**Background**

A specialist maker of welding cells sells through dealers to small fabrication shops. It needs a floor-standing six-axis arc welding robot arm, complete with wire feeder, torch and torch collision sensor. Dealers install and service it. The control cabinet and the welding source exist already.

**Goals**

- Carry 6 kg at the tool flange, torch equipment included.
- Reach 1.38 m from the swivel axis to the wrist centre.
- Turn at 170°/s (swivel), 190°/s (shoulder and elbow), 370°/s (forearm roll), 375°/s (wrist bend) and 600°/s (flange).
- Swivel at least 150° each way, to serve tables on both sides.
- Return to a taught point within ±0.1 mm.
- Feed 1.0 to 1.2 mm wire at up to 18 m/min. The welder must be able to thread new wire without tools.
- Weld at 350 A, 60% duty, with no welding current passing through the arm.
- Stop when the torch is knocked, and hold its pose when power fails.
- Let a dealer change the wrist's wiring without pulling out the rest.
- Cost the maker no more than €14,000, tooling share included, without cabinet and source.

**Constraints**

- 400 arms a year.
- Complete arm no heavier than 190 kg, for a small shop hoist.
- Floor fixing: four M16 bolts on a 320 mm square.
- Tool flange: ISO 9409-1-40-4-M6.
- Supply: three-phase 200 V for the motors, 3.0 kW installed in all; 24 V for auxiliaries.
- Surroundings: 0 to 45 °C, spatter and grinding dust.

**Design reasoning**

**What each axis must hold**

The worst pose is the arm stretched out level with 6 kg at the flange. Link masses are estimates until the first arm is weighed. J1 to J6 run from swivel to flange.

| Axis | Needs | Rated / peak, N m | Motor speed at full axis speed |
|---|---|---|---|
| J1 | acceleration only | 300 / 900 | 3,350 of 5,000 rpm |
| J2 | about 380 N m | 400 / 1,000 | 3,325 of 3,500 |
| J3 | about 115 N m | 165 / 490 | 3,410 of 4,500 |
| J4 | as J5 with the wrist bent square: about 10 N m, or 19 N m at 0.3 m | 20 / 58 | 5,140 of 6,000 |
| J5 | about 10 N m with the load at the flange's face; 19 N m with its centre 0.3 m from the J5 axis | 19 / 51 | 5,060 of 6,000 |
| J6 | 6 × 9.81 × 0.119 = 7 N m, load on the torch's axis | 12 / 34 | 5,000 of 6,000 |

J2 decides the layout, because every kilogram beyond the shoulder costs torque there. Its motor gives 4.8 × 105 × 0.8 = 403 N m, and its reducer is rated at 412. J1 sees about 60 kg m² at full reach, so 900 N m brings it to speed in about 0.2 s.

**Where the drives and the feeder sit**

| Choice | Taken | Rejected, and why |
|---|---|---|
| Lower arm | one-sided, on the reducer's own bearings | A fork: the J2 motor ends 177 mm beyond the centre plane, so the fork would be over 320 mm wide |
| Wrist motors | across the forearm | At the elbow, through nested shafts: saves only 1.32 kg × 9.81 × 0.44 m = 5.7 N m at J3, and fills J4's cable bore |
| Feeder | on the elbow | On the turret: its torch cable must span 570 + 619 mm and follow two more joints; from the elbow 625 mm is enough |
| J1 motor | beside the axis | On the axis: it blocks the cables' way up |

Reach is 190 + 570 + √(605² + 130²) = 1,379 mm.

**Floor to shoulder**

Base and turret are grey iron, since no motor has to lift them. A hollow cycloidal reducer carries the turret. A 22-tooth pinion on its 80-tooth centre gear brings the ratio to 118:1, and cables rise through a 38 mm liner.

The J1 stop is a replaceable S355 finger, 18 × 25 mm. It bends fully at 25 × 18²/4 × 345 / 72 = 9.7 kN. Hardening may take that to 14 kN, still to be tested. An overrun is meant to cost a finger and spare the castings; the finger's screw threads and the turret's lug must still be worked out for 14 kN.

**The arm and its screwed hubs**

The lower arm is a hollow A356 casting, 80 mm deep with 8 mm walls, open at both ends for the cables. Nine M10 screws on an 88 mm circle join it to J2. At peak torque each must hold 1,000 / (9 × 0.044) = 2.5 kN by friction. Steel load plates spread the heads' pressure over the aluminium. A faced rim centres each hub and a diamond pin clocks it.

Urethane pads stop J2, and a pin in a urethane sleeve stops J3.

**A wrist with two belts**

J4 is a hollow strain wave unit whose seals take about half of its motor's rated torque. J5 is driven by one belt. J6 is driven by a second belt, a shaft on the J5 axis and a 1:1 mitre pair. J6 therefore turns with J5, and the control corrects for it. Both wrist motors are the same 100 W type, each on a like plate with slots to tension its belt. O-rings and lip seals keep the mitre gears' grease off the belts.

**Wire, current and insulation**

The 60 mm feed roll turns at 120 rpm: π × 0.06 × 120 = 22.6 m/min, with 4 / 0.03 = 133 N of push. To thread wire, the welder turns a wing latch, drops the door, swings the sprung tensioner out and lifts the pressure arm. The tensioner keeps its setting.

At 60% duty, 350 A heats like 350 × √0.6 = 271 A, or 2.9 A/mm² in the 95 mm² lead. The feeder stands on 3 mm laminate with bushed screws. Its roll hub and pressure arm are laminate too. At the flange, a laminate disc, a glass-epoxy dowel and the sensor's bushes isolate the torch.

A welder can touch the feeder's outside while the source is on. The wire inlet is therefore acetal, since a brass one would be live, and the brass tube behind it starts 12 mm deep. The wire itself is live right back to its drum. Before release it still needs a plastic conduit up to the inlet, and a seat for that conduit, which the model lacks. At the supply terminal, a cap on the upper nut alone would leave the thin nut and both lugs bare. A rubber hood, 90 mm long, stands on the block and covers them all. The feeder's lug and the supply cable's point opposite ways along the block, and their cables leave by the hood's ends.

**Cables that twist**

The encoder cables bear 490° per metre. J1 has 365 mm free: 170 / 0.365 = 466°/m. J4 has 575 mm: 270 / 0.575 = 470°/m. Between the joints the loom runs in 40 mm conduit, clamped low in the lower arm, so the length above the clamp shares J3's bend. The wrist has its own loom, plugged in inside the elbow. Gas passes a valve on the feeder's tail in 6 mm hose.

**Making 400 a year**

Die-casting tools would be spread over too few arms, and welded plate would need many parts to form the closed cable ways. Sand casting suits the large shapes.

| Pieces | Material | Process |
|---|---|---|
| Base, turret | cast iron | sand casting, machined |
| Hood, lower arm, elbow, forearm, wrist body, J3 and belt covers | A356 | sand casting, machined |
| Far cheek, torch bracket and clamp, drive plate | 6061-T6 | milling |
| J4 housing, nose cap, sensor adapter | 6061-T6 | turning |
| J4 hub, tool flange, cartridges, feeder pins | C45 | turning |
| Wrist shafts, J3 stop pin | 42CrMo4 | turning; the shafts' seats ground |
| J1 pinion | 16MnCr5 | hobbing, hardening |
| Brackets, load plates, finger | S355, DC01 | laser, some bent |
| Feeder sheets | 5052-H32 | laser and bend |
| Feeder end plates, pressure arm | phenolic laminate | milling |
| Power block | brass C360 | milling |
| Pads, stop sleeve | TPU | milling, turning |

The castings need draft (1° to 3° on most walls), 3 mm of stock on most machined faces, and cores that can be held and emptied. Servos, reducers, belts, bearings, seals, mitre gears, feed motor, gas valve, sensor and torch cable are bought.

**Building and servicing**

1. Reducer into turret, turret onto base, then the J1 motor.
2. J2 drive and lower arm.
3. Elbow with J3 and J4. The loom and its clamp are drawn through the arm before the last hub screws go in.
4. Forearm, then the bench-built wrist. The far cheek centres itself on its bearing before it is tightened.
5. Sensor, torch and feeder; then connectors, batteries and covers.

Setting pins or marks restore each axis's zero. Four M12 threads in the turret take lifting eyes.

**Check against the brief**

| Target | Verdict |
|---|---|
| 6 kg | not shown yet: with the load's centre 0.3 m from the J5 axis, J2 needs about 380 + 6 × 9.81 × 0.165 = 390 of 400 N m by estimate, and J5 all its 19; the links must be weighed and both sums redone, then tested |
| 1.38 m reach | met to the nearest centimetre, 1,379 mm |
| Axis speeds | motors are fast enough; to be tested under load |
| Swivel 150° | met, 170° each way |
| ±0.1 mm | to be tested |
| Wire 18 m/min, no tools | met, 22.6 m/min; 1.0 mm wire needs its own contact tip |
| 350 A, none through the arm | lead sized and path insulated; heating and insulation to be tested |
| Knocked torch | sensor opens the stop circuit; to be tested |
| Power failure | met: brakes hold 9.8 × 105 = 1,029 N m at J2, 269 at J3, 108 at J4, 26 at J5, 16 at J6, each above its need in the first table |
| Wrist wiring | met, separate loom |
| €14,000 | not costed; parts and tooling share must be priced before release; sand castings, shared wrist motors and bought drive units serve it |
| 400 a year | processes chosen for it; capacity to be tested |
| 190 kg | 169 kg by estimate; to be weighed |
| Floor, flange | met: four 18 mm holes on a 320 mm square; four M6 on a 40 mm circle, 50 h8 rim |
| 200 V, 3.0 kW; 24 V | met: 1 + 1 + 0.6 + 0.2 + 2 × 0.1 = 3.0 kW at 200 V; brakes, feeder and valve on 24 V |
| 0 to 45 °C, spatter, dust | seals and gaskets fitted; to be tested, with spatter on conduit and hoses |

These weak spots remain:

- Over full travel the conduit bends to an estimated 76 mm radius at J2 and 59 mm at J3, where it would like 140. This miss stays open: the loops must grow, or a conduit made for 59 mm be found, and its life be tested. It is a wearing part.
- With torch and feeder fitted, the program must stay well inside the bare arm's J3 and wrist ranges. The narrower limits are still to be worked out and set in the control.
- If a user adds 6 kg on top of the torch equipment, J2 needs about 408 N m, above its continuous rating.
- The large castings need deburring by hand.

design.py (build123d, millimetres) builds the pieces and their assembly, and ends with product, the parts list, where each made piece names the folder of its shop programs. Its other words: bodies: what moves as one, the first standing still; joins: how the copies of a body hold; joints: a tree, each at 0 in the pose drawn; after: joints that move first; holds_by: the pair that keeps a setting, or hand, or load; stops: copies that meet at the end of a range; couples: gears, screws, belts and cables; followers: pushed along until they touch; springs: their two ends; order: each copy with the way it comes from, and how far; show: about six seconds of the product at work; stands: false if it is held, hung or bolted down; mounted: what a wall, door or bench holds; yearly: how many are made in a year; spec: the ratings, loads, sizes and flows of such a product; drives: what moves each axis; tools: tool points with their payload; unit: two parts of one bought reducer or screw; harnesses: wires and cables with their ends, holds and runs, cut to length; tolerances: datums, sizes and fits that matter, by piece. Part 1 of 7:

FILE: design.py
"""Six-axis arc welding robot, 6 kg, 1.38 m reach, with wire feeder, collision sensor and MIG torch."""

import math
from dataclasses import dataclass, replace
from functools import cache

from build123d import *


# ---------------------------------------------------------------- axes and pose
AXES = ("J1", "J2", "J3", "J4", "J5", "J6")
J2_X, J2_Z = 190, 430
ARM_LENGTH = 570
FOREARM_RISE, FOREARM_LENGTH = 130, 605
J2_POSE, J3_POSE, J5_POSE = -38, -15, -93  # from upright, from square to the lower arm, from in line
J1_RANGE, J2_RANGE, J3_RANGE = (-170, 170), (-90, 155), (-85, 180)
J4_RANGE, J5_RANGE, J6_RANGE = (-270, 270), (-135, 135), (-400, 400)
FEEDER_X, FEEDER_Z, FEEDER_TILT = 256, 280, 10
DOOR_OPEN, TENSIONER_OPEN, ARM_OPEN = 189, 67, 160.5  # the feeder's door, tensioner and pressure arm come to rest at these angles

FLOOR = Location()
ARM = Pos(J2_X, 0, J2_Z) * Rot(0, J2_POSE, 0)
ELBOW = ARM * Pos(0, 0, ARM_LENGTH) * Rot(0, -J3_POSE, 0)
FOREARM = ELBOW * Pos(FOREARM_LENGTH, 0, FOREARM_RISE)
WRIST = FOREARM * Rot(0, -J5_POSE, 0)
FEEDER_ON_ELBOW = Pos(FEEDER_X, 0, FEEDER_Z) * Rot(0, -FEEDER_TILT, 0)
FEEDER = ELBOW * FEEDER_ON_ELBOW

# ---------------------------------------------------------------- shop sizes
STOCK, DRAFT, BLEND, LEAD = 3, 1.5, 4, 0.5  # machining stock, draft and fillets of castings, lead-in of fits
PLAY, PRESS = 0.03, 0.04  # play of a pilot, interference of a pin
SEAT, SMALL_SEAT = 0.02, 0.01  # interference of a large bearing (N7), and of the pressure roll's bearing and the diamond pins (m6)
PITCH = {3: 0.5, 4: 0.7, 5: 0.8, 6: 1, 8: 1.25, 10: 1.5, 12: 1.75}
CLEARANCE = {3: 3.4, 4: 4.5, 5: 5.5, 6: 6.6, 8: 9, 10: 11}
COUNTERBORE = {3: 6.5, 4: 8, 5: 10, 6: 11, 8: 15, 10: 18}
CAP_HEAD = {3: (5.5, 2.5), 4: (7, 3), 5: (8.5, 4), 6: (10, 5), 8: (13, 6), 10: (16, 8)}  # ISO 4762: head, key
HEX_HEAD = {8: (13, 5.3)}  # ISO 4017: flats, height
BUTTON_HEAD = {3: (5.7, 1.65, 2), 4: (7.6, 2.2, 2.5), 5: (9.5, 2.75, 3)}  # ISO 7380: head, height, key
WASHER = {4: (4.3, 9, 0.8), 5: (5.3, 10, 1), 6: (6.4, 12, 1.6), 8: (8.4, 16, 1.6)}  # ISO 7089: bore, outside, thickness
SPRING_WASHER = (8.4, 18, 2)  # DIN 6796, pressed flat
ORIGIN_PIN, ORIGIN_DEEP, ORIGIN_MARK = 4, 10, (3.5, 1.5)  # with an axis at 0, a setting pin passes its two holes, or its marks line up
DRILL_POINT = 0.3  # height of a 118 degree point, in diameters
FLIP = Rot(180, 0, 0)


def polar(radius, angle, centre=(0, 0)):
    return centre[0] + radius * math.cos(math.radians(angle)), centre[1] + radius * math.sin(math.radians(angle))


def spaced(count, first=0):
    return [first + 360 * k / count for k in range(count)]


def along_x(x=0, y=0, z=0):
    """A frame whose z runs along +x."""
    return Location(Plane((x, y, z), (0, 0, 1), (1, 0, 0)))


def along_y(x=0, y=0, z=0, way=1):
    """A frame whose z runs along +y, or along -y."""
    return Location(Plane((x, y, z), (1, 0, 0), (0, way, 0)))


def side(y):
    """The plane for a side view (x, z) at y. It looks toward -y."""
    return Plane.XZ.offset(-y)


@dataclass(frozen=True)
class Screws:
    """A pattern of like screws. Each place lies under a head, with the shank along its -z; grip is the thickness clamped."""

    m: int
    length: float
    grip: float
    places: list
    standard: str = "ISO4762"

    def on(self, frame):
        return replace(self, places=[frame * p for p in self.places])

    def copies(self, frame=FLOOR):
        return [frame * p * make_screw(self.standard, self.m, self.length) for p in self.places]

    @property
    def depth(self):
        """Of the thread that takes them."""
        return math.ceil(self.length - self.grip + 1.5 * PITCH[self.m])

    def threads(self, depth=None):
        ends = [[tuple((p * Pos(0, 0, -z)).position) for z in (self.grip, self.grip + (depth or self.depth))] for p in self.places]
        return [{"male": False, "d": self.m, "pitch": PITCH[self.m], "from": a, "to": b} for a, b in ends]


def ring(circle, angles, z, turn=Location()):
    return [Pos(*polar(circle / 2, a), z) * turn for a in angles]


def on_side(y, points, way):
    return [along_y(x, y, z, way) for x, z in points]


@dataclass(frozen=True)
class Servo:
    """A bought AC servo. Its flange lies on z = 0, its shaft points to +z, its sockets face +x."""

    frame: float
    flange: float
    stator: float  # the stator, the brake and the encoder end so far behind the flange
    brake: float
    length: float
    cap: float
    pilot: float
    pilot_high: float
    shaft: float
    shaft_length: float
    key: float
    circle: float
    m: int
    mouth: float
    sockets: tuple  # power and brake, encoder: distance behind the flange, width, height
    cord: float = 0  # of the O-ring on its pilot, where it closes a grease room

    @property
    def ring_step(self):
        """The step round the pilot's bore in which the flange squeezes that O-ring by a quarter: diameter, from, to."""
        return round(self.pilot + 2.7 * self.cord), 0, round(0.75 * self.cord, 1)

    def screws(self, length):
        return Screws(self.m, length, self.flange, ring(self.circle, spaced(4, 45), -self.flange, FLIP))


@dataclass(frozen=True)
class Cycloid:
    """A bought cycloidal reducer. The carrier's face lies on z = 0, the motor's side is +z."""

    carrier: float
    length: float
    pilot: float
    flange: float
    flange_z: tuple
    bore: float
    case_screws: Screws
    carrier_screws: Screws
    case_ring: tuple  # O-rings: bore, cord
    carrier_ring: tuple


# Motors and reducers: catalogue sizes
SERVO_130 = Servo(130, 12, 95, 132, 165, 96, 110, 6, 22, 55, 8, 145, 8, 80, ((113, 22, 22), (148, 16, 16)), 2)
SERVO_100 = Servo(100, 10, 100, 136, 168, 80, 95, 3, 19, 55, 6, 115, 8, 59, ((118, 18, 14), (152, 17, 11)), 1.5)
SERVO_80 = Servo(80, 8, 66, 94, 118, 60, 70, 3, 16, 35, 5, 90, 6, 46, ((19, 18, 14), (34, 17, 11)), 1.5)
SERVO_60 = Servo(60, 6, 52, 86, 108, 54, 50, 3, 11, 30, 0, 70, 4, 30, ((69, 14, 11), (97, 14, 9)))
SERVO_40 = Servo(40, 4, 50, 75, 94, 36, 30, 2.5, 8, 25, 0, 46, 4, 20, ((63, 14, 11), (81, 14, 9)))
FLAT = 0.5  # depth of the flat on small shafts

HUB_BACK, HUB_SEAT, HUB_FACE = -70, -72, -90  # the lower arm's inner face, its seat on the reducers, its screw face
HUB_CAST = HUB_FACE - 2
HUB_RIM, HUB_RIM_WALL, HUB_RIM_STOCK = -66, 10, 2  # a faced rim round each carrier centres the arm
HUB_GRIP = HUB_SEAT - HUB_FACE
HUB_GROUPS, HUB_PLUGS, HUB_DOWEL_ANGLE = (30, 150, 270), (330, 90), 210
HUB_CIRCLES, HUB_STEPS = (88, 64), (22, 25)  # J2, J3: the screws' circle, and their angle apart in a group
# Steel plates spread each group's preload over the casting
LOAD_PLATES, LOAD_PLATE_THICK, LOAD_PLATE_PLAY = (21, 17), 4, 0.4
HUB_DOWELS, HUB_DOWEL_LONG = (10, 8), 20  # diamond pins: they clock the arm, and leave its centring to the rims
HUB_DOWEL_AT = [Rot(0, 0, HUB_DOWEL_ANGLE) * Pos(circle / 2, 0) for circle in HUB_CIRCLES]


def hub_screws(n, m, length):
    """Three groups of three, each on its load plate. They lie outside the carrier's O-ring, where the joint is dry."""
    step = HUB_STEPS[n - 2]
    return Screws(m, length, HUB_GRIP, ring(HUB_CIRCLES[n - 2], [g + a for g in HUB_GROUPS for a in (-step, 0, step)], -HUB_GRIP, FLIP))


J1_REDUCER = Cycloid(160, 78, 182, 222, (26, 50), 58, Screws(10, 45, 24, ring(204, spaced(8, 22.5), 26, FLIP)),
    Screws(10, 35, 18, ring(125, spaced(9), -18, FLIP)), (185, 2), (100, 2))
J2_REDUCER = Cycloid(118, 65, 130, 159, (22, 44), 40, Screws(6, 35, 22, ring(146, spaced(16, 11.25), 22, FLIP)), hub_screws(2, 10, 35), (132, 2), (68, 2))
J3_REDUCER = Cycloid(94, 60, 110, 133, (20, 40), 32, Screws(5, 30, 20, ring(123, spaced(16, 11.25), 20, FLIP)), hub_screws(3, 8, 30), (112, 1.5), (50, 1.5))
J1_RATIO, J2_RATIO, J3_RATIO, J4_RATIO, J5_RATIO, J6_RATIO = 32.54, 105, 107.66, 50, 80, 50

# ---------------------------------------------------------------- base
FOOT, FOOT_HIGH, FOOT_CORNER = 380, 22, 30
FLOOR_PITCH, FLOOR_HOLE, FLOOR_SEAT, FLOOR_SEAT_Z = 320, 18, 36, 20  # four M16
FLOOR_BOLTS = [(u * FLOOR_PITCH / 2, v * FLOOR_PITCH / 2) for u, v in ((1, 1), (-1, 1), (-1, -1), (1, -1))]
DRAIN, DRAINS = 8, [polar(140, a) for a in spaced(4, 45)]  # in the deck, for grease that passes the reducer's seal
DRUM, DRUM_HIGH, BASE_WALL, BASE_DRAFT = 354, 188, 7, 1
DECK_UNDER, DECK_TOP, DECK_SEAT, DECK_BOSS = 68, 80, 86, 170
DECK_SPIGOT, DECK_SPIGOT_HIGH = 93, 4
BOX_BACK, BOX_WIDE, BOX_HIGH = -265, 228, 152
BOX_WINDOW, BOX_WINDOW_Z = (194, 118), 76
# The J1 stop's fixed half is a mild steel finger on the drum's front. An overrun at full speed bends it, at about 14 kN, and spares both castings;
# it is then replaced
FINGER, FINGER_THICK, FINGER_TOP, FINGER_ROOT = 18, 25, 186, 10  # width, thickness, top, radius at the root
FINGER_FOOT, FINGER_PAD, FINGER_FACE = (80, (26, 90)), (88, 90), 194  # the foot's width and ends; the pad's width and top
FINGER_SCREWS = Screws(10, 40, FINGER_THICK, [along_x(FINGER_FACE + FINGER_THICK, y, z) for y in (-29, 29) for z in (37, 79)])
ORIGIN_RIB, ORIGIN_RIB_END, ORIGIN_RIB_TOP = 16, 141, 186  # a rib in the drum carries the hole for the setting pin
PANEL, PANEL_THICK = (220, 144), 5
PANEL_AT = along_x(BOX_BACK - PANEL_THICK, 0, BOX_WINDOW_Z) * Rot(0, 0, 90) * FLIP * Pos(0, 0, -PANEL_THICK)  # z points out of the base
PANEL_SCREWS = Screws(5, 12, PANEL_THICK, [Pos(u, v, PANEL_THICK) for u in (-103, 0, 103) for v in (-65, 65)])
SOCKETS, SOCKET_CUT, SOCKET_PITCH = ((-21, 8), (-76, 8)), (35, 73), (32, 83)  # size 10B heavy-duty housings
SOCKET_SCREWS = Screws(4, 8, 4, [Pos(u + a * SOCKET_PITCH[0] / 2, v + b * SOCKET_PITCH[1] / 2, PANEL_THICK + 4) for u, v in SOCKETS for a in (-1, 1)
    for b in (-1, 1)])
EARTH_STUD, EARTH_WASHER, EARTH_LUG = (-48, -50), (5.3, 10, 0.6), 1
EARTH_SCREW = Screws(5, 8, 0, [Pos(*EARTH_STUD, -EARTH_WASHER[2] - EARTH_LUG - WASHER[5][2]) * FLIP])
DOOR_AT, DOOR, DOOR_CUT, DOOR_THICK = (50, 0), (88, 112), (68, 92), 2
DOOR_SCREWS = Screws(4, 6, DOOR_THICK, [Pos(DOOR_AT[0] + u, v, PANEL_THICK + DOOR_THICK) for u in (-39, 39) for v in (-51, 51)], "ISO7380")
BOARD, BOARD_THICK, BOARD_PITCH, BOARD_HOLE, SPACER = (62, 86), 1.6, (54, 78), 3.2, 10
BOARD_CORNER, BOARD_PLUG, CELL_ROWS, CELL_PEG = 2, (0, 30), (-24, -5.5), (23.24, 6, 2.64)  # pegs of the AA holders: x, y, hole
BOARD_HOLES = [(a * BOARD_PITCH[0] / 2, b * BOARD_PITCH[1] / 2) for a in (-1, 1) for b in (-1, 1)]
BOARD_AT = Pos(*DOOR_AT, PANEL_THICK - SPACER) * FLIP
BOARD_SCREWS = Screws(3, 6, BOARD_THICK, [BOARD_AT * Pos(u, v, BOARD_THICK) for u, v in BOARD_HOLES], "ISO7380")
SPACER_SCREWS = Screws(3, 6, DOOR_THICK, [Pos(DOOR_AT[0] + u, v, PANEL_THICK + DOOR_THICK) for u, v in BOARD_HOLES], "ISO7380")
TUBE, TUBE_BORE, TUBE_COLLAR, TUBE_TOP, TUBE_PRESS = 50, 44, 54, 222, 0.06
TUBE_LINER, TUBE_LINER_ENDS = 38, (DECK_UNDER - 4, TUBE_TOP + 4)  # keeps the loom off the steel
J1_DRAIN, J1_DRAIN_THREAD = Pos(*polar(37, 120), DECK_UNDER) * Rot(0, 0, -12) * FLIP, 8  # lets the old grease out under the reducer, through a hose
J1_DRAIN_OUTLET, DRAIN_ELBOW = Pos(-84, -49), (20, 22)  # on the connector plate; the elbow fitting's drop and reach
J1_AT = Pos(0, 0, DECK_SEAT)

# Tie bracket: a Z of sheet whose tongue carries the loom
TIE_THICK, TIE_FOOT, TIE_RISE, TIE_TONGUE, TIE_WIDE = 2, (22, 28), 30, 34, 12
TIE_SCREWS = Screws(4, 8, TIE_THICK, [Pos(0, v, TIE_THICK) for v in (-8, 8)])
POST_THICK, POST_RISE, POST_TONGUE = 3, 38, 145  # a tall one holds the loom on the J1 axis, high under the hood
POST_SCREWS = Screws(4, 10, POST_THICK, [Pos(0, v, POST_THICK) for v in (-8, 8)])

# ---------------------------------------------------------------- turret
DISC, DISC_UNDER, DISC_TOP, DISC_EDGE = 450, 191, 213, 1
DISC_POCKET, DISC_POCKET_DEEP = (348, 428), 10
SKIRT, SKIRT_FACE, GEAR_ROOM_TOP = 226, DECK_SEAT + J1_REDUCER.flange_z[1], 186
GEAR_MODULE, CENTRE_TEETH, PINION_TEETH, GEAR_Z = 2, 80, 22, (168, 182)
PINION_HUB, PINION_WIDE, PINION_BORE_ROOM, PINION_Z, GEAR_BACKLASH = 34, 18, 54, (166, 212), 0.1
J1_MOTOR_ANGLE, J1_MOTOR_Z, J1_MOTOR_PAD = 135, 218, 140  # under the hood
J1_MOTOR_XY = polar(GEAR_MODULE * (CENTRE_TEETH + PINION_TEETH) / 2, J1_MOTOR_ANGLE)
J1_MOTOR = Pos(*J1_MOTOR_XY, J1_MOTOR_Z) * Rot(0, 0, J1_MOTOR_ANGLE + 90) * FLIP
J1_BEARING, J1_SEAL = (60, 78, 10), (TUBE, 68, 8)  # the bearing is pressed on the centre gear, and slides into the turret with retaining compound
J1_BORES = [(J1_REDUCER.pilot, SKIRT_FACE, 160), (172, 160, GEAR_ROOM_TOP), (J1_BEARING[1] + PLAY, GEAR_ROOM_TOP, 196), (J1_SEAL[1], 196, 206),
    (56, 206, DISC_TOP)]
J1_MOTOR_BORES = [(SERVO_100.pilot, 0, 4), (PINION_BORE_ROOM, 4, 58)]
J1_GREASE_PLUGS = Screws(8, 8, 0, ring(140, (60, 210), DISC_TOP), "ISO4026")  # inlet and vent
# The J1 stop: a lug under the disc, in a urethane cap with radial flanks, meets the base's finger a degree past the range
CAP_ANGLE, CAP_SPAN, CAP_Z, CAP_CORNER = 6.5, (-223, -178), (160, FINGER_TOP), 8
CAP_FLANK, CAP_WALL, CAP_FLOOR = 9, 3, 4
STOP_ROOT = ((-219, -160), (-45, 45))  # the disc keeps its full thickness here
CAP_SCREW = Screws(5, 16, CAP_FLOOR + WASHER[5][2], [Pos(sum(CAP_SPAN) / 2, 0, CAP_Z[0] - WASHER[5][2]) * FLIP], "ISO7380")
J1_ORIGIN = (-150, 0)  # under the hood
EYE_THREAD, EYE_BOSS, EYES = 12, (50, 34), [Rot(0, 0, a) * Pos(194, 0) for a in (60, 105, 240, 300)]  # for DIN 580 eye bolts, round the centre of mass
WALL_FACE, WALL_WEB, WALL_RIM, RIB = -66, -52, -26, 12
BARREL, BARREL_END, BARREL_CUP = 204, 100, 184
WALL_TOE, WALL_TOE_ANGLE = 200, -27  # where the wall's front edge meets the disc, and the barrel
SEAM = [(-80, DISC_TOP), (-80, 306), (-43, 306), (102, 468)]  # the wall's edge against the hood
TAIL_FACE, TAIL_BACK, TAIL_TOP = -62, -176, 312
GUSSETS, GUSSET_END = ((70, 114), (156, 232)), 41  # x at the disc and at the barrel
J2_AT = along_y(J2_X, HUB_SEAT, J2_Z)
J2_MOTOR_Y = 12
J2_MOTOR = along_y(J2_X, J2_MOTOR_Y, J2_Z, -1) * Rot(0, 0, -90)
J2_BORES = [(161, WALL_FACE - HUB_SEAT, J2_REDUCER.flange_z[1]), (J2_REDUCER.pilot, J2_REDUCER.flange_z[1], 68), (SERVO_130.pilot, 68, J2_MOTOR_Y - HUB_SEAT)]
J2_ORIGIN = polar(91, 225)  # from the axis
# Grease goes in at the arm's hub, passes the reducer, and leaves by this port on the motor's side
J2_OUTLET = Screws(8, 8, 0, [J2_AT * Rot(0, 0, -110) * along_x(BARREL / 2, 0, 73)], "ISO4026")
PAD, PAD_Y, PAD_CORNER = (60, 28), (-72, -102), 7
PADS = ((2, 273, 0), (204, 247, -52))  # x, z, slope
CLIP, CLIP_THICK = (14, 42), 3
CLIP_SCREWS = Screws(5, 12, CLIP_THICK, [Pos(0, v, CLIP_THICK) for v in (-23, -35)])
PAD_PLACES = [along_y(x, PAD_Y[1], z, -1) * Rot(0, 0, slope) for x, z, slope in PADS]
CONDUIT, FITTING, FITTING_LONG, FITTING_THREAD, FITTING_BORE, FITTING_ROOM = 40, 48, 36, 40, 32, 58  # M40 fittings
ANGLED_FITTING, ANGLED_NECK, ANGLED_LEG, ANGLED_SOCKET = 45, 14, 32, 22  # its angle, the lengths before and behind its bend, its socket's depth
PLATE_THICK = 2
TURRET_PLATE = ((-157, -81), (215, 307))
TURRET_FITTING = (-133, 239)
TURRET_GLAND, GLAND = (-94, 244), 12
TURRET_PLATE_SCREWS = Screws(4, 8, PLATE_THICK, on_side(TAIL_FACE - PLATE_THICK, [(-101, 297), (-87, 297), (-87, 222), (-151, 290)], -1), "ISO7380")
HOOD_BACK, HOOD_FRONT, HOOD_EAVE, HOOD_TOP, HOOD_RIDGE = -199, 45, 356, 486, -64
HOOD_FAR, HOOD_WALL, HOOD_EDGE, HOOD_PARTING = 152, 4, 6, -58
HOOD_CORNER = ((HOOD_BACK, 72), (-128, HOOD_FAR))  # the far rear corner is cut to stay on the disc
HOOD_EARS, HOOD_EAR = (-90, 20), (24, 24, 7)
HOOD_NOTCH = (108, 22, 30)  # y, width and height of the way for the J2 leads
HOOD_SIDE_SCREW = Screws(4, 10, HOOD_WALL, on_side(WALL_FACE, [(-166, 301)], -1), "ISO7380")
HOOD_SCREWS = Screws(6, 16, HOOD_EAR[2], [Pos(x, HOOD_FAR + 14, DISC_TOP + HOOD_EAR[2]) for x in HOOD_EARS])
BASE_TIE = Pos(-130, 0, DECK_UNDER) * FLIP
TURRET_TIE = along_y(0, WALL_WEB, 285) * Rot(0, 0, -90)
DISC_TIE = Pos(80, HOOD_NOTCH[0] + 12, DISC_TOP)

# ---------------------------------------------------------------- lower arm (x forward, z from J2 to J3)
ARM_FACE, ARM_WALL, ARM_EDGE = -150, 8, 8
SHOULDER_R, ELBOW_R, HOLLOW_R, BELLY_R = 102, 80, 590, 750
# At each end: hub, direction of the mouth, distances from the hub to the crease and to the foot of the slope, mouth's width, screw seat
ARM_ENDS = ((0, -68, 66, 0, 110, 110), (ARM_LENGTH, 71, 55, 20, 86, 84))
HUB_PLUG_R, HUB_PLUG_PROUD = (34, 24.5), 2
GREASE_WAYS, GREASE_WAY_DEEP = [2 * r - 2 for r in HUB_PLUG_R], 10  # from the plugs, under the O-rings, to the carriers' bores
ARM_HUBS = [along_y(0, HUB_SEAT, z) for z in (0, ARM_LENGTH)]
GREASE_PLUGS = Screws(8, 8, HUB_PLUG_PROUD,
    [hub * p for hub, r in zip(ARM_HUBS, HUB_PLUG_R) for p in ring(2 * r, HUB_PLUGS, -HUB_GRIP - HUB_PLUG_PROUD, FLIP)], "ISO4026")
CLAMP_AT, CLAMP_PITCH = ((-74, 158), (-40, 453)), 36  # two pairs of screws: the conduit clamp's and the lead clip's
SCREW_PAIRS = [Pos(x, ARM_FACE + ARM_WALL, z) for x, z in CLAMP_AT]
# The clamp is a saddle and a cap, closed on the conduit outside the lower mouth and drawn in with it. A rib lies in a groove of the conduit,
# and the feeder's lead is squeezed beside it. Above it the conduit lies free, so that the whole arm's length shares the bend of J3
CLAMP_THICK, CLAMP_BASE, CLAMP_RING, CLAMP_SPAN, CLAMP_EAR = 24, 7, 3, (-40, 31), 10
CLAMP_SPLIT, CLAMP_BORE, CLAMP_RIB = CLAMP_BASE + CONDUIT / 2, CONDUIT + 0.2, (37.5, 1.6)
CLAMP_CAP_SCREWS = Screws(4, 20, CLAMP_EAR, [along_y(x, CLAMP_SPLIT + CLAMP_EAR) for x in (-26, 26)])
CLAMP_PLACE = SCREW_PAIRS[0] * Pos(22, 0, 2) * Rot(0, -90 - ARM_ENDS[0][1], 0)  # it points through the lower mouth
CLAMP_WAY, CLAMP_TRAVEL = 44, (130, 103)  # a trough in each mouth makes way for cap and conduit; from the clamp, and the clip, to the open hub
FEEDER_CABLE, FEEDER_CABLE_AT = 6.2, (-34, CLAMP_SPLIT)
# The clip squeezes the feeder's lead against the outer wall; its back is low and rounded, for the conduit to slide over
LEAD_CLIP, LEAD_CLIP_HIGH, LEAD_CLIP_WIDE, LEAD_CLIP_ROUND, LEAD_CLIP_AT = (-10, 44), 12, 16, 6, (CLAMP_PITCH / 2, FEEDER_CABLE / 2)
# Two recesses are milled in the belly's inner edge: a flat that meets the rear pad at the end of J2's range,
# and a hollow that clears the elbow's fitting while the J3 stop gives
RECESS_DEEP, STOP_GAP, STOP_FACE_Z, STOP_FACE_CORNER = 38, 1, (90, 250), 11
STOP_FACE_X = PADS[0][1] + PAD[1] / 2 + STOP_GAP - J2_Z
FITTING_HOLLOW, FITTING_HOLLOW_AT = 64, (-149, 421)
ARM_FIXTURE = on_side(HUB_BACK, CLAMP_AT, 1)  # the holes of the clamps' screws go on through the inner wall, for the machining fixture's studs
CLAMP_SCREW = Screws(6, 10, 4, [along_y(0, -4, 0, -1)])
CLAMP_PIN_SCREW = Screws(3, 10, 5, [along_y(CLAMP_PITCH, -5, 0, -1)])
# The J3 stop: a pin in a urethane sleeve meets the elbow's belly and its back
J3_STOP_AT, J3_STOP_BOSS = (14.3, ARM_LENGTH - 145), 44
STOP_PIN, STOP_SOCKET, STOP_LONG, STOP_COLLAR, STOP_SLEEVE = 25, 32, 32, (29, 2), 42
J3_STOP = along_y(J3_STOP_AT[0], HUB_BACK, J3_STOP_AT[1])
J3_ORIGIN = (0, 71.5)  # from the axis

# ---------------------------------------------------------------- elbow (x along the forearm, from J3)
ELBOW_HALF, ELBOW_WALL, ELBOW_EDGE, ELBOW_FAR = 59, 7, 8, 60
ELBOW_BARREL, ELBOW_CUP, ELBOW_ROOF = 152, 132, 60
ELBOW_BELLY, ELBOW_CHIN, ELBOW_FRONT, ELBOW_CREASE = 23, (238, 53), 267, 88
ELBOW_BACK = ((-58, 50), (52, 200))
ELBOW_ROOM_FRONT, ELBOW_ROOM_FAR = 247, 46
ELBOW_WINDOW = ((92, 244), (40, 135))
ELBOW_LID = ((84, 256), (28, 147))
DOME_FLANGE, DOME_SHOULDER, DOME_TOP, DOME_CROWN, DOME_WALL, DOME_CIRCLE, DOME_SCALLOP = 65, 92, 130, 90, 4, 142, 14
OVAL_X, OVAL_Z, OVAL_R, OVAL_Y = (85, 186), 146, 35, -63
ELBOW_FITTING, ELBOW_FITTING_TURN = (152, 146), -25  # an angled fitting, which eases the conduit's bend over the travel of J3
ELBOW_PLATE_SCREWS = Screws(4, 8, PLATE_THICK, on_side(OVAL_Y - PLATE_THICK, [(x, OVAL_Z + v) for x in (94, 203) for v in (-24, 24)], -1), "ISO7380")
ELBOW_LID_SCREWS = Screws(4, 8, PLATE_THICK, on_side(ELBOW_FAR + PLATE_THICK, [(x, z) for x in (92, 170, 249) for z in (34 if x < 200 else 62, 141)], 1),
    "ISO7380")
DOME_SCREWS = Screws(4, 12, DOME_FLANGE - ELBOW_FAR, [along_y() * p for p in ring(DOME_CIRCLE, spaced(4, 45), DOME_FLANGE)])
TOP_PAD, TOP_PAD_Z = ((104, 232), (-16, 28)), 192
J3_AT = along_y(0, HUB_SEAT, 0)
J3_MOTOR_Y = 6
J3_MOTOR = along_y(0, J3_MOTOR_Y, 0, -1) * Rot(0, 0, 45)
J3_BORES = [(135, WALL_FACE - HUB_SEAT, J3_REDUCER.flange_z[1]), (J3_REDUCER.pilot, J3_REDUCER.flange_z[1], 62), (SERVO_80.pilot, 62, J3_MOTOR_Y - HUB_SEAT)]
ELBOW_PAD_Y = -45  # inner pads for the J4 motor and the tie bracket
ELBOW_TIE = along_y(104, ELBOW_PAD_Y, 121) * Rot(0, 0, 180)  # its tongue points back, which leaves room for the wrist loom's coil
J3_OUTLET = replace(J2_OUTLET, places=[J3_AT * Rot(0, 0, 135) * along_x(ELBOW_BARREL / 2 + 1.5, 0, 68)])
ELBOW_FIXTURE, ELBOW_FIXTURE_HOLE = ((98, 70), (124, 121)), 9  # studs of the machining fixture pass a plug's hole, and one under the conduit plate
ELBOW_PLUGS = Screws(6, 6, 0, on_side(-ELBOW_HALF, [(257, 99), ELBOW_FIXTURE[0]], -1), "ISO4026")

# J4, along the forearm's axis
J4_AXIS = along_x(0, 0, FOREARM_RISE)
NECK, J4_SEAM, J4_SPIGOT, J4_FLOOR = 120, 320, 80, 275
J4_FLANGE, J4_FLANGE_END, J4_OUTPUT, J4_OUTPUT_END, J4_SHAFT, J4_HOLLOW, J4_SHAFT_END = 110, 297, 85, 307, 38, 29, 250
J4_HUB, J4_HUB_END, J4_SEAL = 90, 323, (90, 110, 8)
J4_TUBE, J4_TUBE_BORE, J4_TUBE_END, J4_TONGUE, J4_TONGUE_FACE = 27, 22, 214, (338, 362), -7
J4_COLLAR = 36  # the forearm traps the cable tube by its collar
J4_MARKS = [Rot(0, 0, angle) * along_x(NECK / 2, 0, x) for x, angle in ((280, 90), (312, 85), (312, 95))]
FOREARM_MARK = along_y(J4_SEAM + 5 - FOREARM_LENGTH, -NECK / 2, 0, -1)  # stands between the housing's two marks
J4_CASE_SCREWS = Screws(4, 40, J4_FLANGE_END - ELBOW_FRONT, ring(102, spaced(12, 15), J4_FLANGE_END))
J4_HUB_SCREWS = Screws(4, 20, 11, ring(74, spaced(12), J4_OUTPUT_END + 11))
FOREARM_CIRCLE, FOREARM_SEAT, FOREARM_SPOT = 50, J4_HUB_END + 15, (13, 2)  # the washers lie on spot faces: diameter, depth
FOREARM_SCREWS = Screws(6, 30, FOREARM_SEAT + WASHER[6][2] - J4_HUB_END, ring(FOREARM_CIRCLE, spaced(8, 22.5), FOREARM_SEAT + WASHER[6][2]))
FOREARM_WASHERS = [p * Pos(0, 0, -WASHER[6][2]) for p in FOREARM_SCREWS.places]
FOREARM_DOWEL, FOREARM_DOWEL_AT = (6, 16), Pos(FOREARM_CIRCLE / 2, 0, J4_HUB_END)
BELT_PITCH, BELT_WIDE, BELT_BACK, BELT_TOOTH = 5, 10, 1, 1.2  # T5
SMALL_TEETH, J4_TEETH, PULLEY_WIDE = 24, 40, 14
PULLEY_GROOVE = (3.3, 1.5, 1.95)  # ISO 17396 T5: width at the mouth and at the floor, depth
J4_BELT_X, J4_CENTRES, J4_PULLEY_HUB, J4_PULLEY_END = 234, 58.6, 50, 264
J4_MOTOR_X, BRACKET_THICK = 210, 4  # the belt passes between the motor's pulley and the front wall
J4_MOTOR = along_x(J4_MOTOR_X, 0, FOREARM_RISE - J4_CENTRES) * Rot(0, 0, -90)
J4_BRACKET_Z, J4_BRACKET_BACK, J4_BRACKET_FAR, J4_BRACKET_WAIST = (40, 121), 161, 31, 103
# The bracket slides on a milled pad, and two pins in line keep it square while the belt is tensioned
J4_PAD, J4_PAD_STOCK = ((J4_BRACKET_BACK - 2, J4_MOTOR_X - 2), (54, J4_BRACKET_Z[1])), 2
J4_BRACKET_SCREWS = Screws(4, 12, BRACKET_THICK + WASHER[4][2], on_side(ELBOW_PAD_Y + BRACKET_THICK + WASHER[4][2], [(170, 109), (194, 109)], 1))
J4_GUIDE, J4_GUIDES = (5, 12), [(182, z) for z in (61, 100)]
J4_PULLEY_SCREW = Screws(4, 6, 0, [Pos(J4_SHAFT / 2 - FLAT + 6, 0, 257) * Rot(0, 90, 0)], "ISO4026")
SLOT = 4  # travel of a motor for tensioning its belt

# ---------------------------------------------------------------- forearm (origin at the wrist centre)
NECK_X = J4_SEAM - FOREARM_LENGTH
NECK_CONE, NECK_END, NECK_SMALL, NECK_ROOM = -274, -222, 90, 68
NECK_WALL = 5  # under the far cheek's face
CHEEK_IN, CHEEK_FLOOR, CHEEK_OUT = 41, 48, 58
NEAR_R, NEAR_LONG, NEAR_POCKET, NEAR_SCREW_R = 52, 212, 39, 45.5
FAR_R, FAR_LONG, FAR_POCKET, FAR_SCREW_R = 40, 210, 28, 35
FORK, FORK_WALL, FORK_HOLE = -108, 7, 68  # the hole lets a spot facer and a driver reach the forearm screws
COVER_FLANGE, COVER_HIGH, COVER_WALL, NEAR_CROWN, FAR_CROWN = 4, 19, 3.5, 39.5, 30
GASKET = 1  # squeezed by a fifth
COVER_SEAT = CHEEK_OUT + 0.8 * GASKET
J5_MOTOR_X, J6_MOTOR_X, BELT_Y = -195, -140, 64
HATCH, HATCH_PAD, HATCH_WALL, HATCH_DEEP = 40, 50, 5, 20  # fingers reach the J6 motor's plugs through it
HATCH_AT = Pos(J6_MOTOR_X, -17, 48)
J5_ORIGIN = (34, 0)  # under the far cover
J5_MOTOR = along_y(J5_MOTOR_X, -CHEEK_FLOOR, 0, -1) * Rot(0, 0, 180)
J6_MOTOR = along_y(J6_MOTOR_X, CHEEK_FLOOR, 0) * Rot(0, 0, -90)
MOTOR_PLATE, MOTOR_PLATE_THICK, MOTOR_WINDOW, TAIL_HOLE = (74, 52), 4, (46, 42), 40
MOTOR_PLATE_SCREWS = Screws(4, 10, MOTOR_PLATE_THICK, [Pos(u, v, MOTOR_PLATE_THICK) for u, v in ((-30, 0), (30, -17), (30, 17))])
J5_PLATE = along_y(J5_MOTOR_X, -CHEEK_FLOOR, 0, -1)
J6_PLATE = along_y(J6_MOTOR_X, CHEEK_FLOOR, 0) * Rot(0, 0, 180)
CHEEK_SCREWS = Screws(4, 20, 12, on_side(CHEEK_IN + 12, [(x, z) for x in (-122, -160, -198) for z in (-34, 34)], 1))
# The far cheek centres itself on its bearing, and so on the reducer's axis, before its screws are tightened.
# One diamond pin, relieved toward that axis, clocks it
CHEEK_PIN, CHEEK_PIN_XZ, DOWEL = 5, (-179, -34), (4, 16)
CHEEK_PIN_AT = on_side(CHEEK_IN, [CHEEK_PIN_XZ], 1)[0] * Rot(0, 0, -math.degrees(math.atan(CHEEK_PIN_XZ[1] / CHEEK_PIN_XZ[0])))
CHEEK_BEARING, CHEEK_BOSS = (25, 37, 7), (46, 52)
CHEEK_BORES = [(CHEEK_BEARING[1] - SEAT, CHEEK_IN, CHEEK_FLOOR + 0.5), (33, CHEEK_FLOOR + 0.5, CHEEK_BOSS[1])]


def cover_screws(long, radius, way):
    ends = [polar(radius, a) for a in (60, -60)] + [polar(radius, a, (-long, 0)) for a in (120, -120)]
    head = COVER_SEAT + COVER_FLANGE
    return Screws(3, 10, head - CHEEK_OUT, on_side(way * head, [*ends, (-long / 2, radius), (-long / 2, -radius)], way), "ISO7380")


NEAR_COVER_SCREWS, FAR_COVER_SCREWS = cover_screws(NEAR_LONG, NEAR_SCREW_R, -1), cover_screws(FAR_LONG, FAR_SCREW_R, 1)

# ---------------------------------------------------------------- wrist (x along J6)
WRIST_R, WRIST_HALF, NOSE, NOSE_FACE, CAP_END = 50, 40, 94, 88, 105
CAP_FLATS, CAP_FLATS_END = 81, 100  # let the nose cap swing in between the cheeks
GEAR_ROOM = 34
J5_AXIS, CROSS_AXIS, J6_AXIS = along_y(way=-1), along_y(), along_x()
J5_FLANGE, J5_BACK, J5_INNER, J5_NOSE, J5_Y = 90, 70, 66, 30, (20, 26, 34, 53)  # back, seat and face of the flange, end of the nose
J5_CASE_SCREWS = Screws(3, 12, 5, ring(82, spaced(8, 22.5), J5_Y[1] + 5))
J5_SEAL = (70, J5_FLANGE, 5)
J5_OUTPUT_SCREWS = Screws(4, 16, CHEEK_FLOOR - CHEEK_IN, ring(50, spaced(8, 22.5), CHEEK_FLOOR))
MITRE_MODULE, MITRE_TEETH, MITRE_FACE, MITRE_HUB, MITRE_BACK = 1.5, 20, 6, 22, 26
SHAFT, SHAFT_COLLAR, SHAFT_START, CARTRIDGE_START = 8, 11, 12, 29
SHAFT_SEAT, SHAFT_END_D = SHAFT + 0.004, SHAFT - 0.01  # the seat of two 698 bearings, ground to the middle of k5, and the turned ends
SEAT_RELIEF = (7.6, 1.1)  # diameter and width of the wheel's run-out at the collar
CARTRIDGE, CARTRIDGE_FLANGE, CARTRIDGE_LONG, CARTRIDGE_WAY, SMALL_BEARING = 54, 6, 26, 16, (8, 19, 6)
CARTRIDGE_END = CARTRIDGE_START + CARTRIDGE_LONG
BONDED = 0.02  # play of the outer rings, which are set in retaining compound
SHAFT_SPACER = (8.1, 11, CARTRIDGE_LONG - 2 * SMALL_BEARING[2])
SHAFT_SEAL, SHAFT_SEAL_Z = (SHAFT_SPACER[1], 17, 4), 8  # between the cross shaft's bearings, on their spacer; it keeps the grease from the J6 belt
# O-rings close the wrist's grease rooms inside the screws' circles: one under each cartridge, and one on the J6 reducer's pilot.
# Each lies in a step at the mouth of a bore, and is squeezed by a quarter
CARTRIDGE_RING, NOSE_RING, RING_STEP = (GEAR_ROOM, 1.5), (CARTRIDGE, 1.5), 1.1
WRIST_RINGS = [(CARTRIDGE_RING, CROSS_AXIS * Pos(0, 0, CARTRIDGE_START)), (CARTRIDGE_RING, J6_AXIS * Pos(0, 0, CARTRIDGE_END - CARTRIDGE_FLANGE)),
    (NOSE_RING, J6_AXIS * Pos(0, 0, NOSE_FACE))]
RING_STEPS = [GEAR_ROOM + 3, GEAR_ROOM + 3, CARTRIDGE + 4]
WRIST_J5_BORES = [(J5_FLANGE, WRIST_HALF, J5_Y[1]), (J5_BACK + 1, J5_Y[1], J5_Y[0] - 1)]
WRIST_CROSS_BORES = [(CARTRIDGE, WRIST_HALF, CARTRIDGE_START), (GEAR_ROOM, CARTRIDGE_START, 1 - J5_Y[0])]
WRIST_J6_BORES = [(CARTRIDGE, NOSE_FACE, CARTRIDGE_END - CARTRIDGE_FLANGE), (GEAR_ROOM - 1, CARTRIDGE_END - CARTRIDGE_FLANGE, 0)]
CROSS_CARTRIDGE = CROSS_AXIS * Pos(0, 0, CARTRIDGE_START) * Rot(0, 0, 45)
J6_CARTRIDGE = J6_AXIS * Pos(0, 0, CARTRIDGE_END) * FLIP
CARTRIDGE_HOLES = ring(44, spaced(4), 0)
CROSS_CARTRIDGE_SCREWS = Screws(4, 12, CARTRIDGE_FLANGE, [CROSS_CARTRIDGE * p * Pos(0, 0, CARTRIDGE_FLANGE) for p in CARTRIDGE_HOLES])
J6_CARTRIDGE_SCREWS = Screws(4, 12, CARTRIDGE_FLANGE, [J6_CARTRIDGE * p * FLIP for p in CARTRIDGE_HOLES])
CROSS_SHAFT_END, CROSS_SHAFT_FLAT, J6_SHAFT_END, J6_SHAFT_FLAT, MITRE_FLAT_END = 71, 58, 82, 65, 25
J6_FLANGE, J6_BODY, J6_OUTPUT, J6_X = 79, 63, 48, (76, 96, 110, 113)  # back, face of the flange, end of the body, output
J6_CASE_SCREWS = Screws(4, 25, CAP_END - NOSE_FACE, ring(71, spaced(6), CAP_END))
FLANGE, FLANGE_FACE, FLANGE_CIRCLE, FLANGE_RECESS, FLANGE_PIN, FLANGE_SPIGOT = 54, 135, 40, 25, 6, 20  # ISO 9409-1-40-4-M6
FLANGE_RECESS_DEEP = 16  # the standard asks 6 or more
FLANGE_RIM, FLANGE_RIM_LONG = 50, 6.5  # the standard's h8 centring rim
FLANGE_SCREWS = Screws(3, 20, 14, ring(FLANGE_CIRCLE, spaced(8, 22.5), J6_X[3] + 14))
J6_DOWEL, J6_DOWEL_AT = (4, 12), Pos(-FLANGE_CIRCLE / 2, 0, J6_X[3])  # clocks the flange on the reducer
FLANGE_MARK, CAP_MARK = Rot(0, 0, 150) * along_x(FLANGE / 2, 0, J6_X[3] + 4), Pos(*polar(NOSE / 2 - 6, 150), CAP_END)
J6_INPUT_TURN = Rot(0, 0, 11.5 * 360 / MITRE_TEETH)
GENERATOR_SCREW = Screws(4, 5, 0, [along_x(SHAFT / 2 - FLAT + 5, 0, J6_X[0] - 5)], "ISO4026")
# Grease inlet and outlet of the mitre gears, and the way for the key to the wave generator's screw
WRIST_PLUGS = Screws(6, 6, 0, [*(CROSS_AXIS * Rot(0, 0, a) * along_x(WRIST_R, 0, 5) for a in (90, 180)),
    J6_AXIS * J6_INPUT_TURN * along_x(NOSE / 2, 0, J6_X[0] - 5)], "ISO4026")
MITRE_SCREW = Screws(4, 6, 0, [Pos(SHAFT / 2 - FLAT + 6, 0, 22) * Rot(0, 90, 0)], "ISO4026")
PULLEY_SCREW, J4_MOTOR_PULLEY_SCREW = (Screws(4, 12, 0, [Pos(d / 2 - FLAT + 12, 0, 0) * Rot(0, 90, 0)], "ISO4026") for d in (SHAFT, SERVO_60.shaft))

# ---------------------------------------------------------------- collision sensor and torch
DISC_END, ADAPTER, ADAPTER_END = 138, 52, 153
ADAPTER_HOLE = 8  # keeps the adapter clear of the screws
SENSOR_RING, SENSOR_RING_END, SENSOR_BODY, SENSOR_END, SENSOR_NOSE, SENSOR_NOSE_END = 76, 170, 62, 222, 22, 243
SENSOR_SCREWS = Screws(6, 100, 89, ring(FLANGE_CIRCLE, spaced(4, 45), FLANGE_FACE + 89))
FLANGE_DOWEL, FLANGE_DOWEL_LONG = Pos(FLANGE_CIRCLE / 2, 0, FLANGE_FACE - 7), 32  # reaches into the sensor
TORCH_Z, TORCH_GRIP, CLAMP_X, CLAMP_WIDE, CLAMP_GAP = 119, 34, (266, 310), 56, 2
BRACKET_WIDE, BRACKET_FOOT, BRACKET_FOOT_END = 22, 28, 16
BRACKET_BEVEL = (BRACKET_FOOT - BRACKET_WIDE) / 2
BRACKET_SIDE = [(SENSOR_NOSE_END, -14), (265, -14), (265, 43), (296, 84), (CLAMP_X[1], 97), (CLAMP_X[1], TORCH_Z - CLAMP_GAP / 2),
                (CLAMP_X[0], TORCH_Z - CLAMP_GAP / 2), (CLAMP_X[0], 87), (249, 55), (249, 24), (SENSOR_NOSE_END, 14)]
BRACKET_WAIST_END, CLAMP_TOP = 89, 141
BRACKET_SCREW = Screws(6, 30, 20, [J6_AXIS * Pos(0, 0, SENSOR_NOSE_END + 20)])
BRACKET_DOWEL = J6_AXIS * Pos(7.5, 0, SENSOR_NOSE_END - DOWEL[1] / 2)
TORCH_SCREW_X = (275, 301)
TORCH_SCREW_Y, TORCH_SCREW_SEAT = 22, TORCH_Z + 14
TORCH_SCREWS = Screws(5, 25, 15, [Pos(x, way * TORCH_SCREW_Y, TORCH_SCREW_SEAT) for x in TORCH_SCREW_X for way in (-1, 1)])
CRADLE_SPOT, CRADLE_SPOTS = (3.3, 1.5), on_side(-CLAMP_WIDE / 2, [(x, 102) for x in TORCH_SCREW_X], -1)
TORCH_AXIS = along_x(0, 0, TORCH_Z)
TORCH_TAIL, TORCH_FRONT, TORCH_CABLE = 119, 343, 18
TORCH_DOWEL, TORCH_DOWEL_AT = (4, 12), Pos(sum(CLAMP_X) / 2, 0, TORCH_Z - TORCH_GRIP / 2)  # clocks the torch in its cradle

NECK_TUBE, NECK_BORE, NECK_START, NECK_CORNER, NECK_ANGLE, NECK_RADIUS, NECK_LEG = 16, 10, 334, 406, 35, 100, 102
# The neck's foot: a pin indexes it, an O-ring seals it, and a cone point draws its face onto the socket's floor to pass the current
NECK_FOOT, NECK_FOOT_START, BRAZE_GAP = 20, 311, 0.1
NECK_PIN, NECK_PIN_AT = (3, 8), Pos(7.4, 0, NECK_FOOT_START)
NECK_RING, NECK_GROOVE, NECK_GROOVE_X = (17, 1.5), 17.6, (320, 322)
NECK_SCREW_X, NECK_DIMPLE, NECK_DRAW, CONE_TIP = 330, 5.6, 0.3, 1.5
NECK_RELIEF = 21  # in the socket, so that the O-ring passes the screw's hole untouched
NECK_SCREW = Screws(6, 8, 0, on_side((NECK_DIMPLE - NECK_FOOT - CONE_TIP) / 2 - NECK_DRAW - 8, [(NECK_SCREW_X, TORCH_Z)], -1), "ISO4027")
TIP_AXIS = Pos(NECK_CORNER, 0, TORCH_Z) * Rot(0, NECK_ANGLE, 0) * along_x(NECK_LEG)  # the front end's axis
NECK_SLEEVE, LINER = 17, (3.2, 1.6)
HOLDER_Z, NOZZLE, NOZZLE_Z, TIP_END = (-8, 6, 28, 48), 20, (12, 78), 76  # the collar's two faces, end of the thread, nose
HOLDER_SHANK, HOLDER_FLATS, NECK_TAPPED, NECK_DRILLED = 10, 17, 12, 15
HOLDER_NOSE, HOLDER_BORE, GAS_HOLE, GAS_HOLE_Z, LINER_END = 10.5, 6.5, 2, 35, 42
HOLDER_THREAD, NOZZLE_THREAD, FINE_PITCH, RELIEF = 12, 18, 1, (1.4, 2)  # a relief is so much under its thread, and so wide
NOZZLE_TAPPED, NOZZLE_DRILLED = HOLDER_Z[2] + 1, HOLDER_Z[2] + 4

# ---------------------------------------------------------------- wire feeder (x along the wire, from the case's lower front corner)
CASE_LONG, CASE_HIGH, CASE_Y, CASE_SHEET, END_THICK = 265, 126, (12, 92), 2, 12
CASE_WINDOW = ((-196, -62), 100)
WIRE_Y, WIRE_Z, ROLL_X, ROLL, ROLL_WIDE = 52, 77, -131, 60, 12
ROLL_GROOVE = (1.2, 0.5, 0.95)  # a V of 40 degrees for wire of 1.0 to 1.2: mouth, floor, depth
WIRE_AXIS = along_x(0, WIRE_Y, WIRE_Z)
ROLL_AXIS = along_y(ROLL_X, 0, WIRE_Z - ROLL / 2)
DRIVE_Y, DRIVE_Z, GEARBOX_PILOT, ROLL_SHAFT = (18, 28), (4, 118), 30, 10
# The roll sits on a laminate hub, and the pressure roll on a laminate arm, so that drive plate and gearbox stay dead
ROLL_SHOULDER, ROLL_SEAT, ROLL_SHAFT_END = 14, 32, 48  # the shaft's shoulder puts the groove on the wire's line
ROLL_HUB, ROLL_SPIGOT, ROLL_FACES, ROLL_PIN, ROLL_PIN_AT = 46, 24, (WIRE_Y - ROLL_WIDE / 2, WIRE_Y + ROLL_WIDE / 2), (4, 40), along_x(z=39)
FEED_MOTOR, FEED_MOTOR_ANGLE, FEED_MOTOR_Y, WORM_CENTRES, FEED_MOTOR_SPAN = 72, 153, -28, 28, (47, 147)
GEARBOX_SCREWS = Screws(6, 16, DRIVE_Y[1] - DRIVE_Y[0], [ROLL_AXIS * p for p in ring(70, (-30, 90, 210), DRIVE_Y[1])])
DRIVE_PLUGS = Screws(4, 8, 0, on_side(DRIVE_Y[0], [(ROLL_X + u, 40) for u in (-55, 55)], -1), "ISO7380")
ROLL_AT = ROLL_AXIS * Rot(0, 0, 90)  # the cross pin goes in from below
ROLL_SCREWS = Screws(4, 20, ROLL_WIDE, ring(34, (90, 270), ROLL_FACES[1]))
LEVER_Y, LEVER_PIVOT, LEVER_END, LEVER_Z, PRESSURE_BEARING = (29, 46), (-175, 104), -44, (101, 111), (10, 30, 9)
PIN, PIN_SHANK, PIN_HEAD, ROLL_PIN_END = 10, 8, 14, 36  # both pins are pressed in by their shanks, the live one into a blind hole
PRESSURE_AT = (ROLL_X, WIRE_Z + PRESSURE_BEARING[1] / 2)
STUD_AT, KNOB, KNOB_Z, SPRING, SPRING_FREE = (-56, 39), 22, (134, 138, 160), (12, 1.6), 24
KNOB_SKIRT, KNOB_SKIRT_END, KNOB_THREAD = 16, 119, Screws(6, 15, 0, [Pos(0, 0, KNOB_Z[0]) * FLIP])  # the skirt centres the live spring, and covers it
# The tensioner is a DIN 444 eye bolt. It swings out of a notch in the arm with its shoe, spring and knob, and so keeps its setting
STUD, STUD_LONG, STUD_THREAD, STUD_EYE, STUD_PIN, STUD_Z = 6, 55, 18, (14, 9), (6, 24), 91
SHOE, SHOE_THICK, SHOE_SLEEVE, SHOE_DROP, NOTCH_PLAY = 18, 4, 8.2, 1.5, 0.4
SPRING_SEAT, STUD_PIVOT = LEVER_Z[1] + SHOE_THICK, along_x(*STUD_AT, STUD_Z)
BLOCK_X, BLOCK_Y, BLOCK_Z = (-68, -END_THICK), (32, 70), (30, 99)
BLOCK_STEPS = ((50, 56), (47, 92))  # y and z of the steps that make room for the lug and for the tensioner's swing
PLUG, PLUG_DEEP, GUIDE, OUTLET = 20, 26, 10, 8  # power pin and wire guides
OUTLET_BORE, OUTLET_NOSE, OUTLET_SEAT, OUTLET_FUNNEL = (2.5, 4), 22, 28, 5  # the torch cable's liner ends in the larger bore
INLET_SHANK, INLET_THREAD = 18, 9
GUIDE_TUBE, GUIDE_TUBE_WALL, GUIDE_TUBE_X = 5, 1, (-CASE_LONG - 10, ROLL_X - 24)
FLOOR_THICK, FLOOR_NEAR, FLOOR_SKIRT = 5, -10, ((-250, -62), -42)
FLOOR_BEND = 1.5 * FLOOR_THICK
# The door is the case's far side and its top. It hangs on a piano hinge under the floor, and is held shut by a wing latch
DOOR_EDGE, DOOR_GAP = 27, 0.5
HINGE_X, HINGE_LEAF, HINGE_THICK, KNUCKLE, KNUCKLE_LONG, HINGE_PIN = (-232, -32), 20, 1.5, 5, 20, 2
HINGE_YZ, HINGE_SCREW_X = (CASE_Y[1] + KNUCKLE / 2, -FLOOR_THICK - KNUCKLE / 2), (-212, -132, -52)
HINGE_FLOOR_SCREWS = Screws(4, 6, HINGE_THICK, [Pos(x, 83, -FLOOR_THICK - HINGE_THICK) * FLIP for x in HINGE_SCREW_X], "ISO7380")
HINGE_DOOR_SCREWS = Screws(4, 10, HINGE_THICK + CASE_SHEET, on_side(CASE_Y[1] + HINGE_THICK, [(x, 7) for x in HINGE_SCREW_X], 1), "ISO7380")
LATCH_XZ, LATCH_BODY, LATCH_SPINDLE, LATCH_CAM, LATCH_CAM_Z = (-233, 100), (16, 14), 8, (25, 14), (-13, -10)  # thread and flats; the cam's reach and width
LATCH_AT, LATCH_POCKET = along_y(LATCH_XZ[0], CASE_Y[1], LATCH_XZ[1]), ((CASE_Y[1] - 17, CASE_Y[1] + LATCH_CAM_Z[1]), (78, 110), 7)
# The bracket is an open frame: a rail along the floor's skirt, a rear brace, and two legs with a foot each. Legs and windows are in the elbow's frame
MOUNT_THICK, MOUNT_FEET, MOUNT_TOE, RAIL_TOP = 4, ((104, 146), (194, 236)), 31, -8
MOUNT_WINDOW, WEB_FACE = ((15, 7), (215, 216)), FLOOR_NEAR - MOUNT_THICK
# A forked stay reaches forward from the front leg. It is swung down until its two rubber feet press on the J4 housing, and clamped by its bolt
STAY_AT, STAY_HUB, STAY_TIP, STAY_TIPS = (244, 212), 20, 5, (268, 315)
STAY_LONG, STAY_SHORT = ((304, 208), (302, 202)), ((266, 200), (263, 195.5))  # the knee of each arm: outside, inside
STAY_FOOT, STAY_FOOT_HIGH, STAY_SQUEEZE = 1, 4, 0.2  # a foot's wall and height, and how far it is pressed
# The feeder stands on a laminate plate, and its screws in insulating bushes, so that no welding current finds a way through the robot
ISOLATOR, ISOLATOR_RIM, MOUNT_BUSH = 3, 4, (8, 14, 2)  # a bush's sleeve, its flange, and that flange's thickness
MOUNT_Z = TOP_PAD_Z + ISOLATOR
MOUNT_HOLES = [(x, y) for x in (124, 214) for y in (7, 22)]
MOUNT_GRIP = ISOLATOR + MOUNT_THICK + MOUNT_BUSH[2] + WASHER[6][2]
# The tail is a sheet of its own. Its side carries the terminal block and runs forward as a strip; its roof and its end shelter the gas valve
TAIL_THICK, TAIL_BEND, TAIL_END, TAIL_FRONT, TAIL_ROOF, TAIL_DROP, TAIL_FAR = 3, 4, -422, -268, 21, -75, 50
TAIL_NOTCH, TAIL_STRIP, TAIL_NEAR = (-353, 5), (-56, -20), WEB_FACE - TAIL_THICK  # the notch's corner; the strip's upper front corner
TERMINAL, TERMINAL_AT = (82, 30, 17), (-307, -42)
END_X = (-END_THICK / 2, -CASE_LONG + END_THICK / 2)
CASE_SCREWS = Screws(4, 10, CASE_SHEET, [along_y(x, CASE_Y[0], z, -1) for x in END_X for z in (15, 114)], "ISO7380")
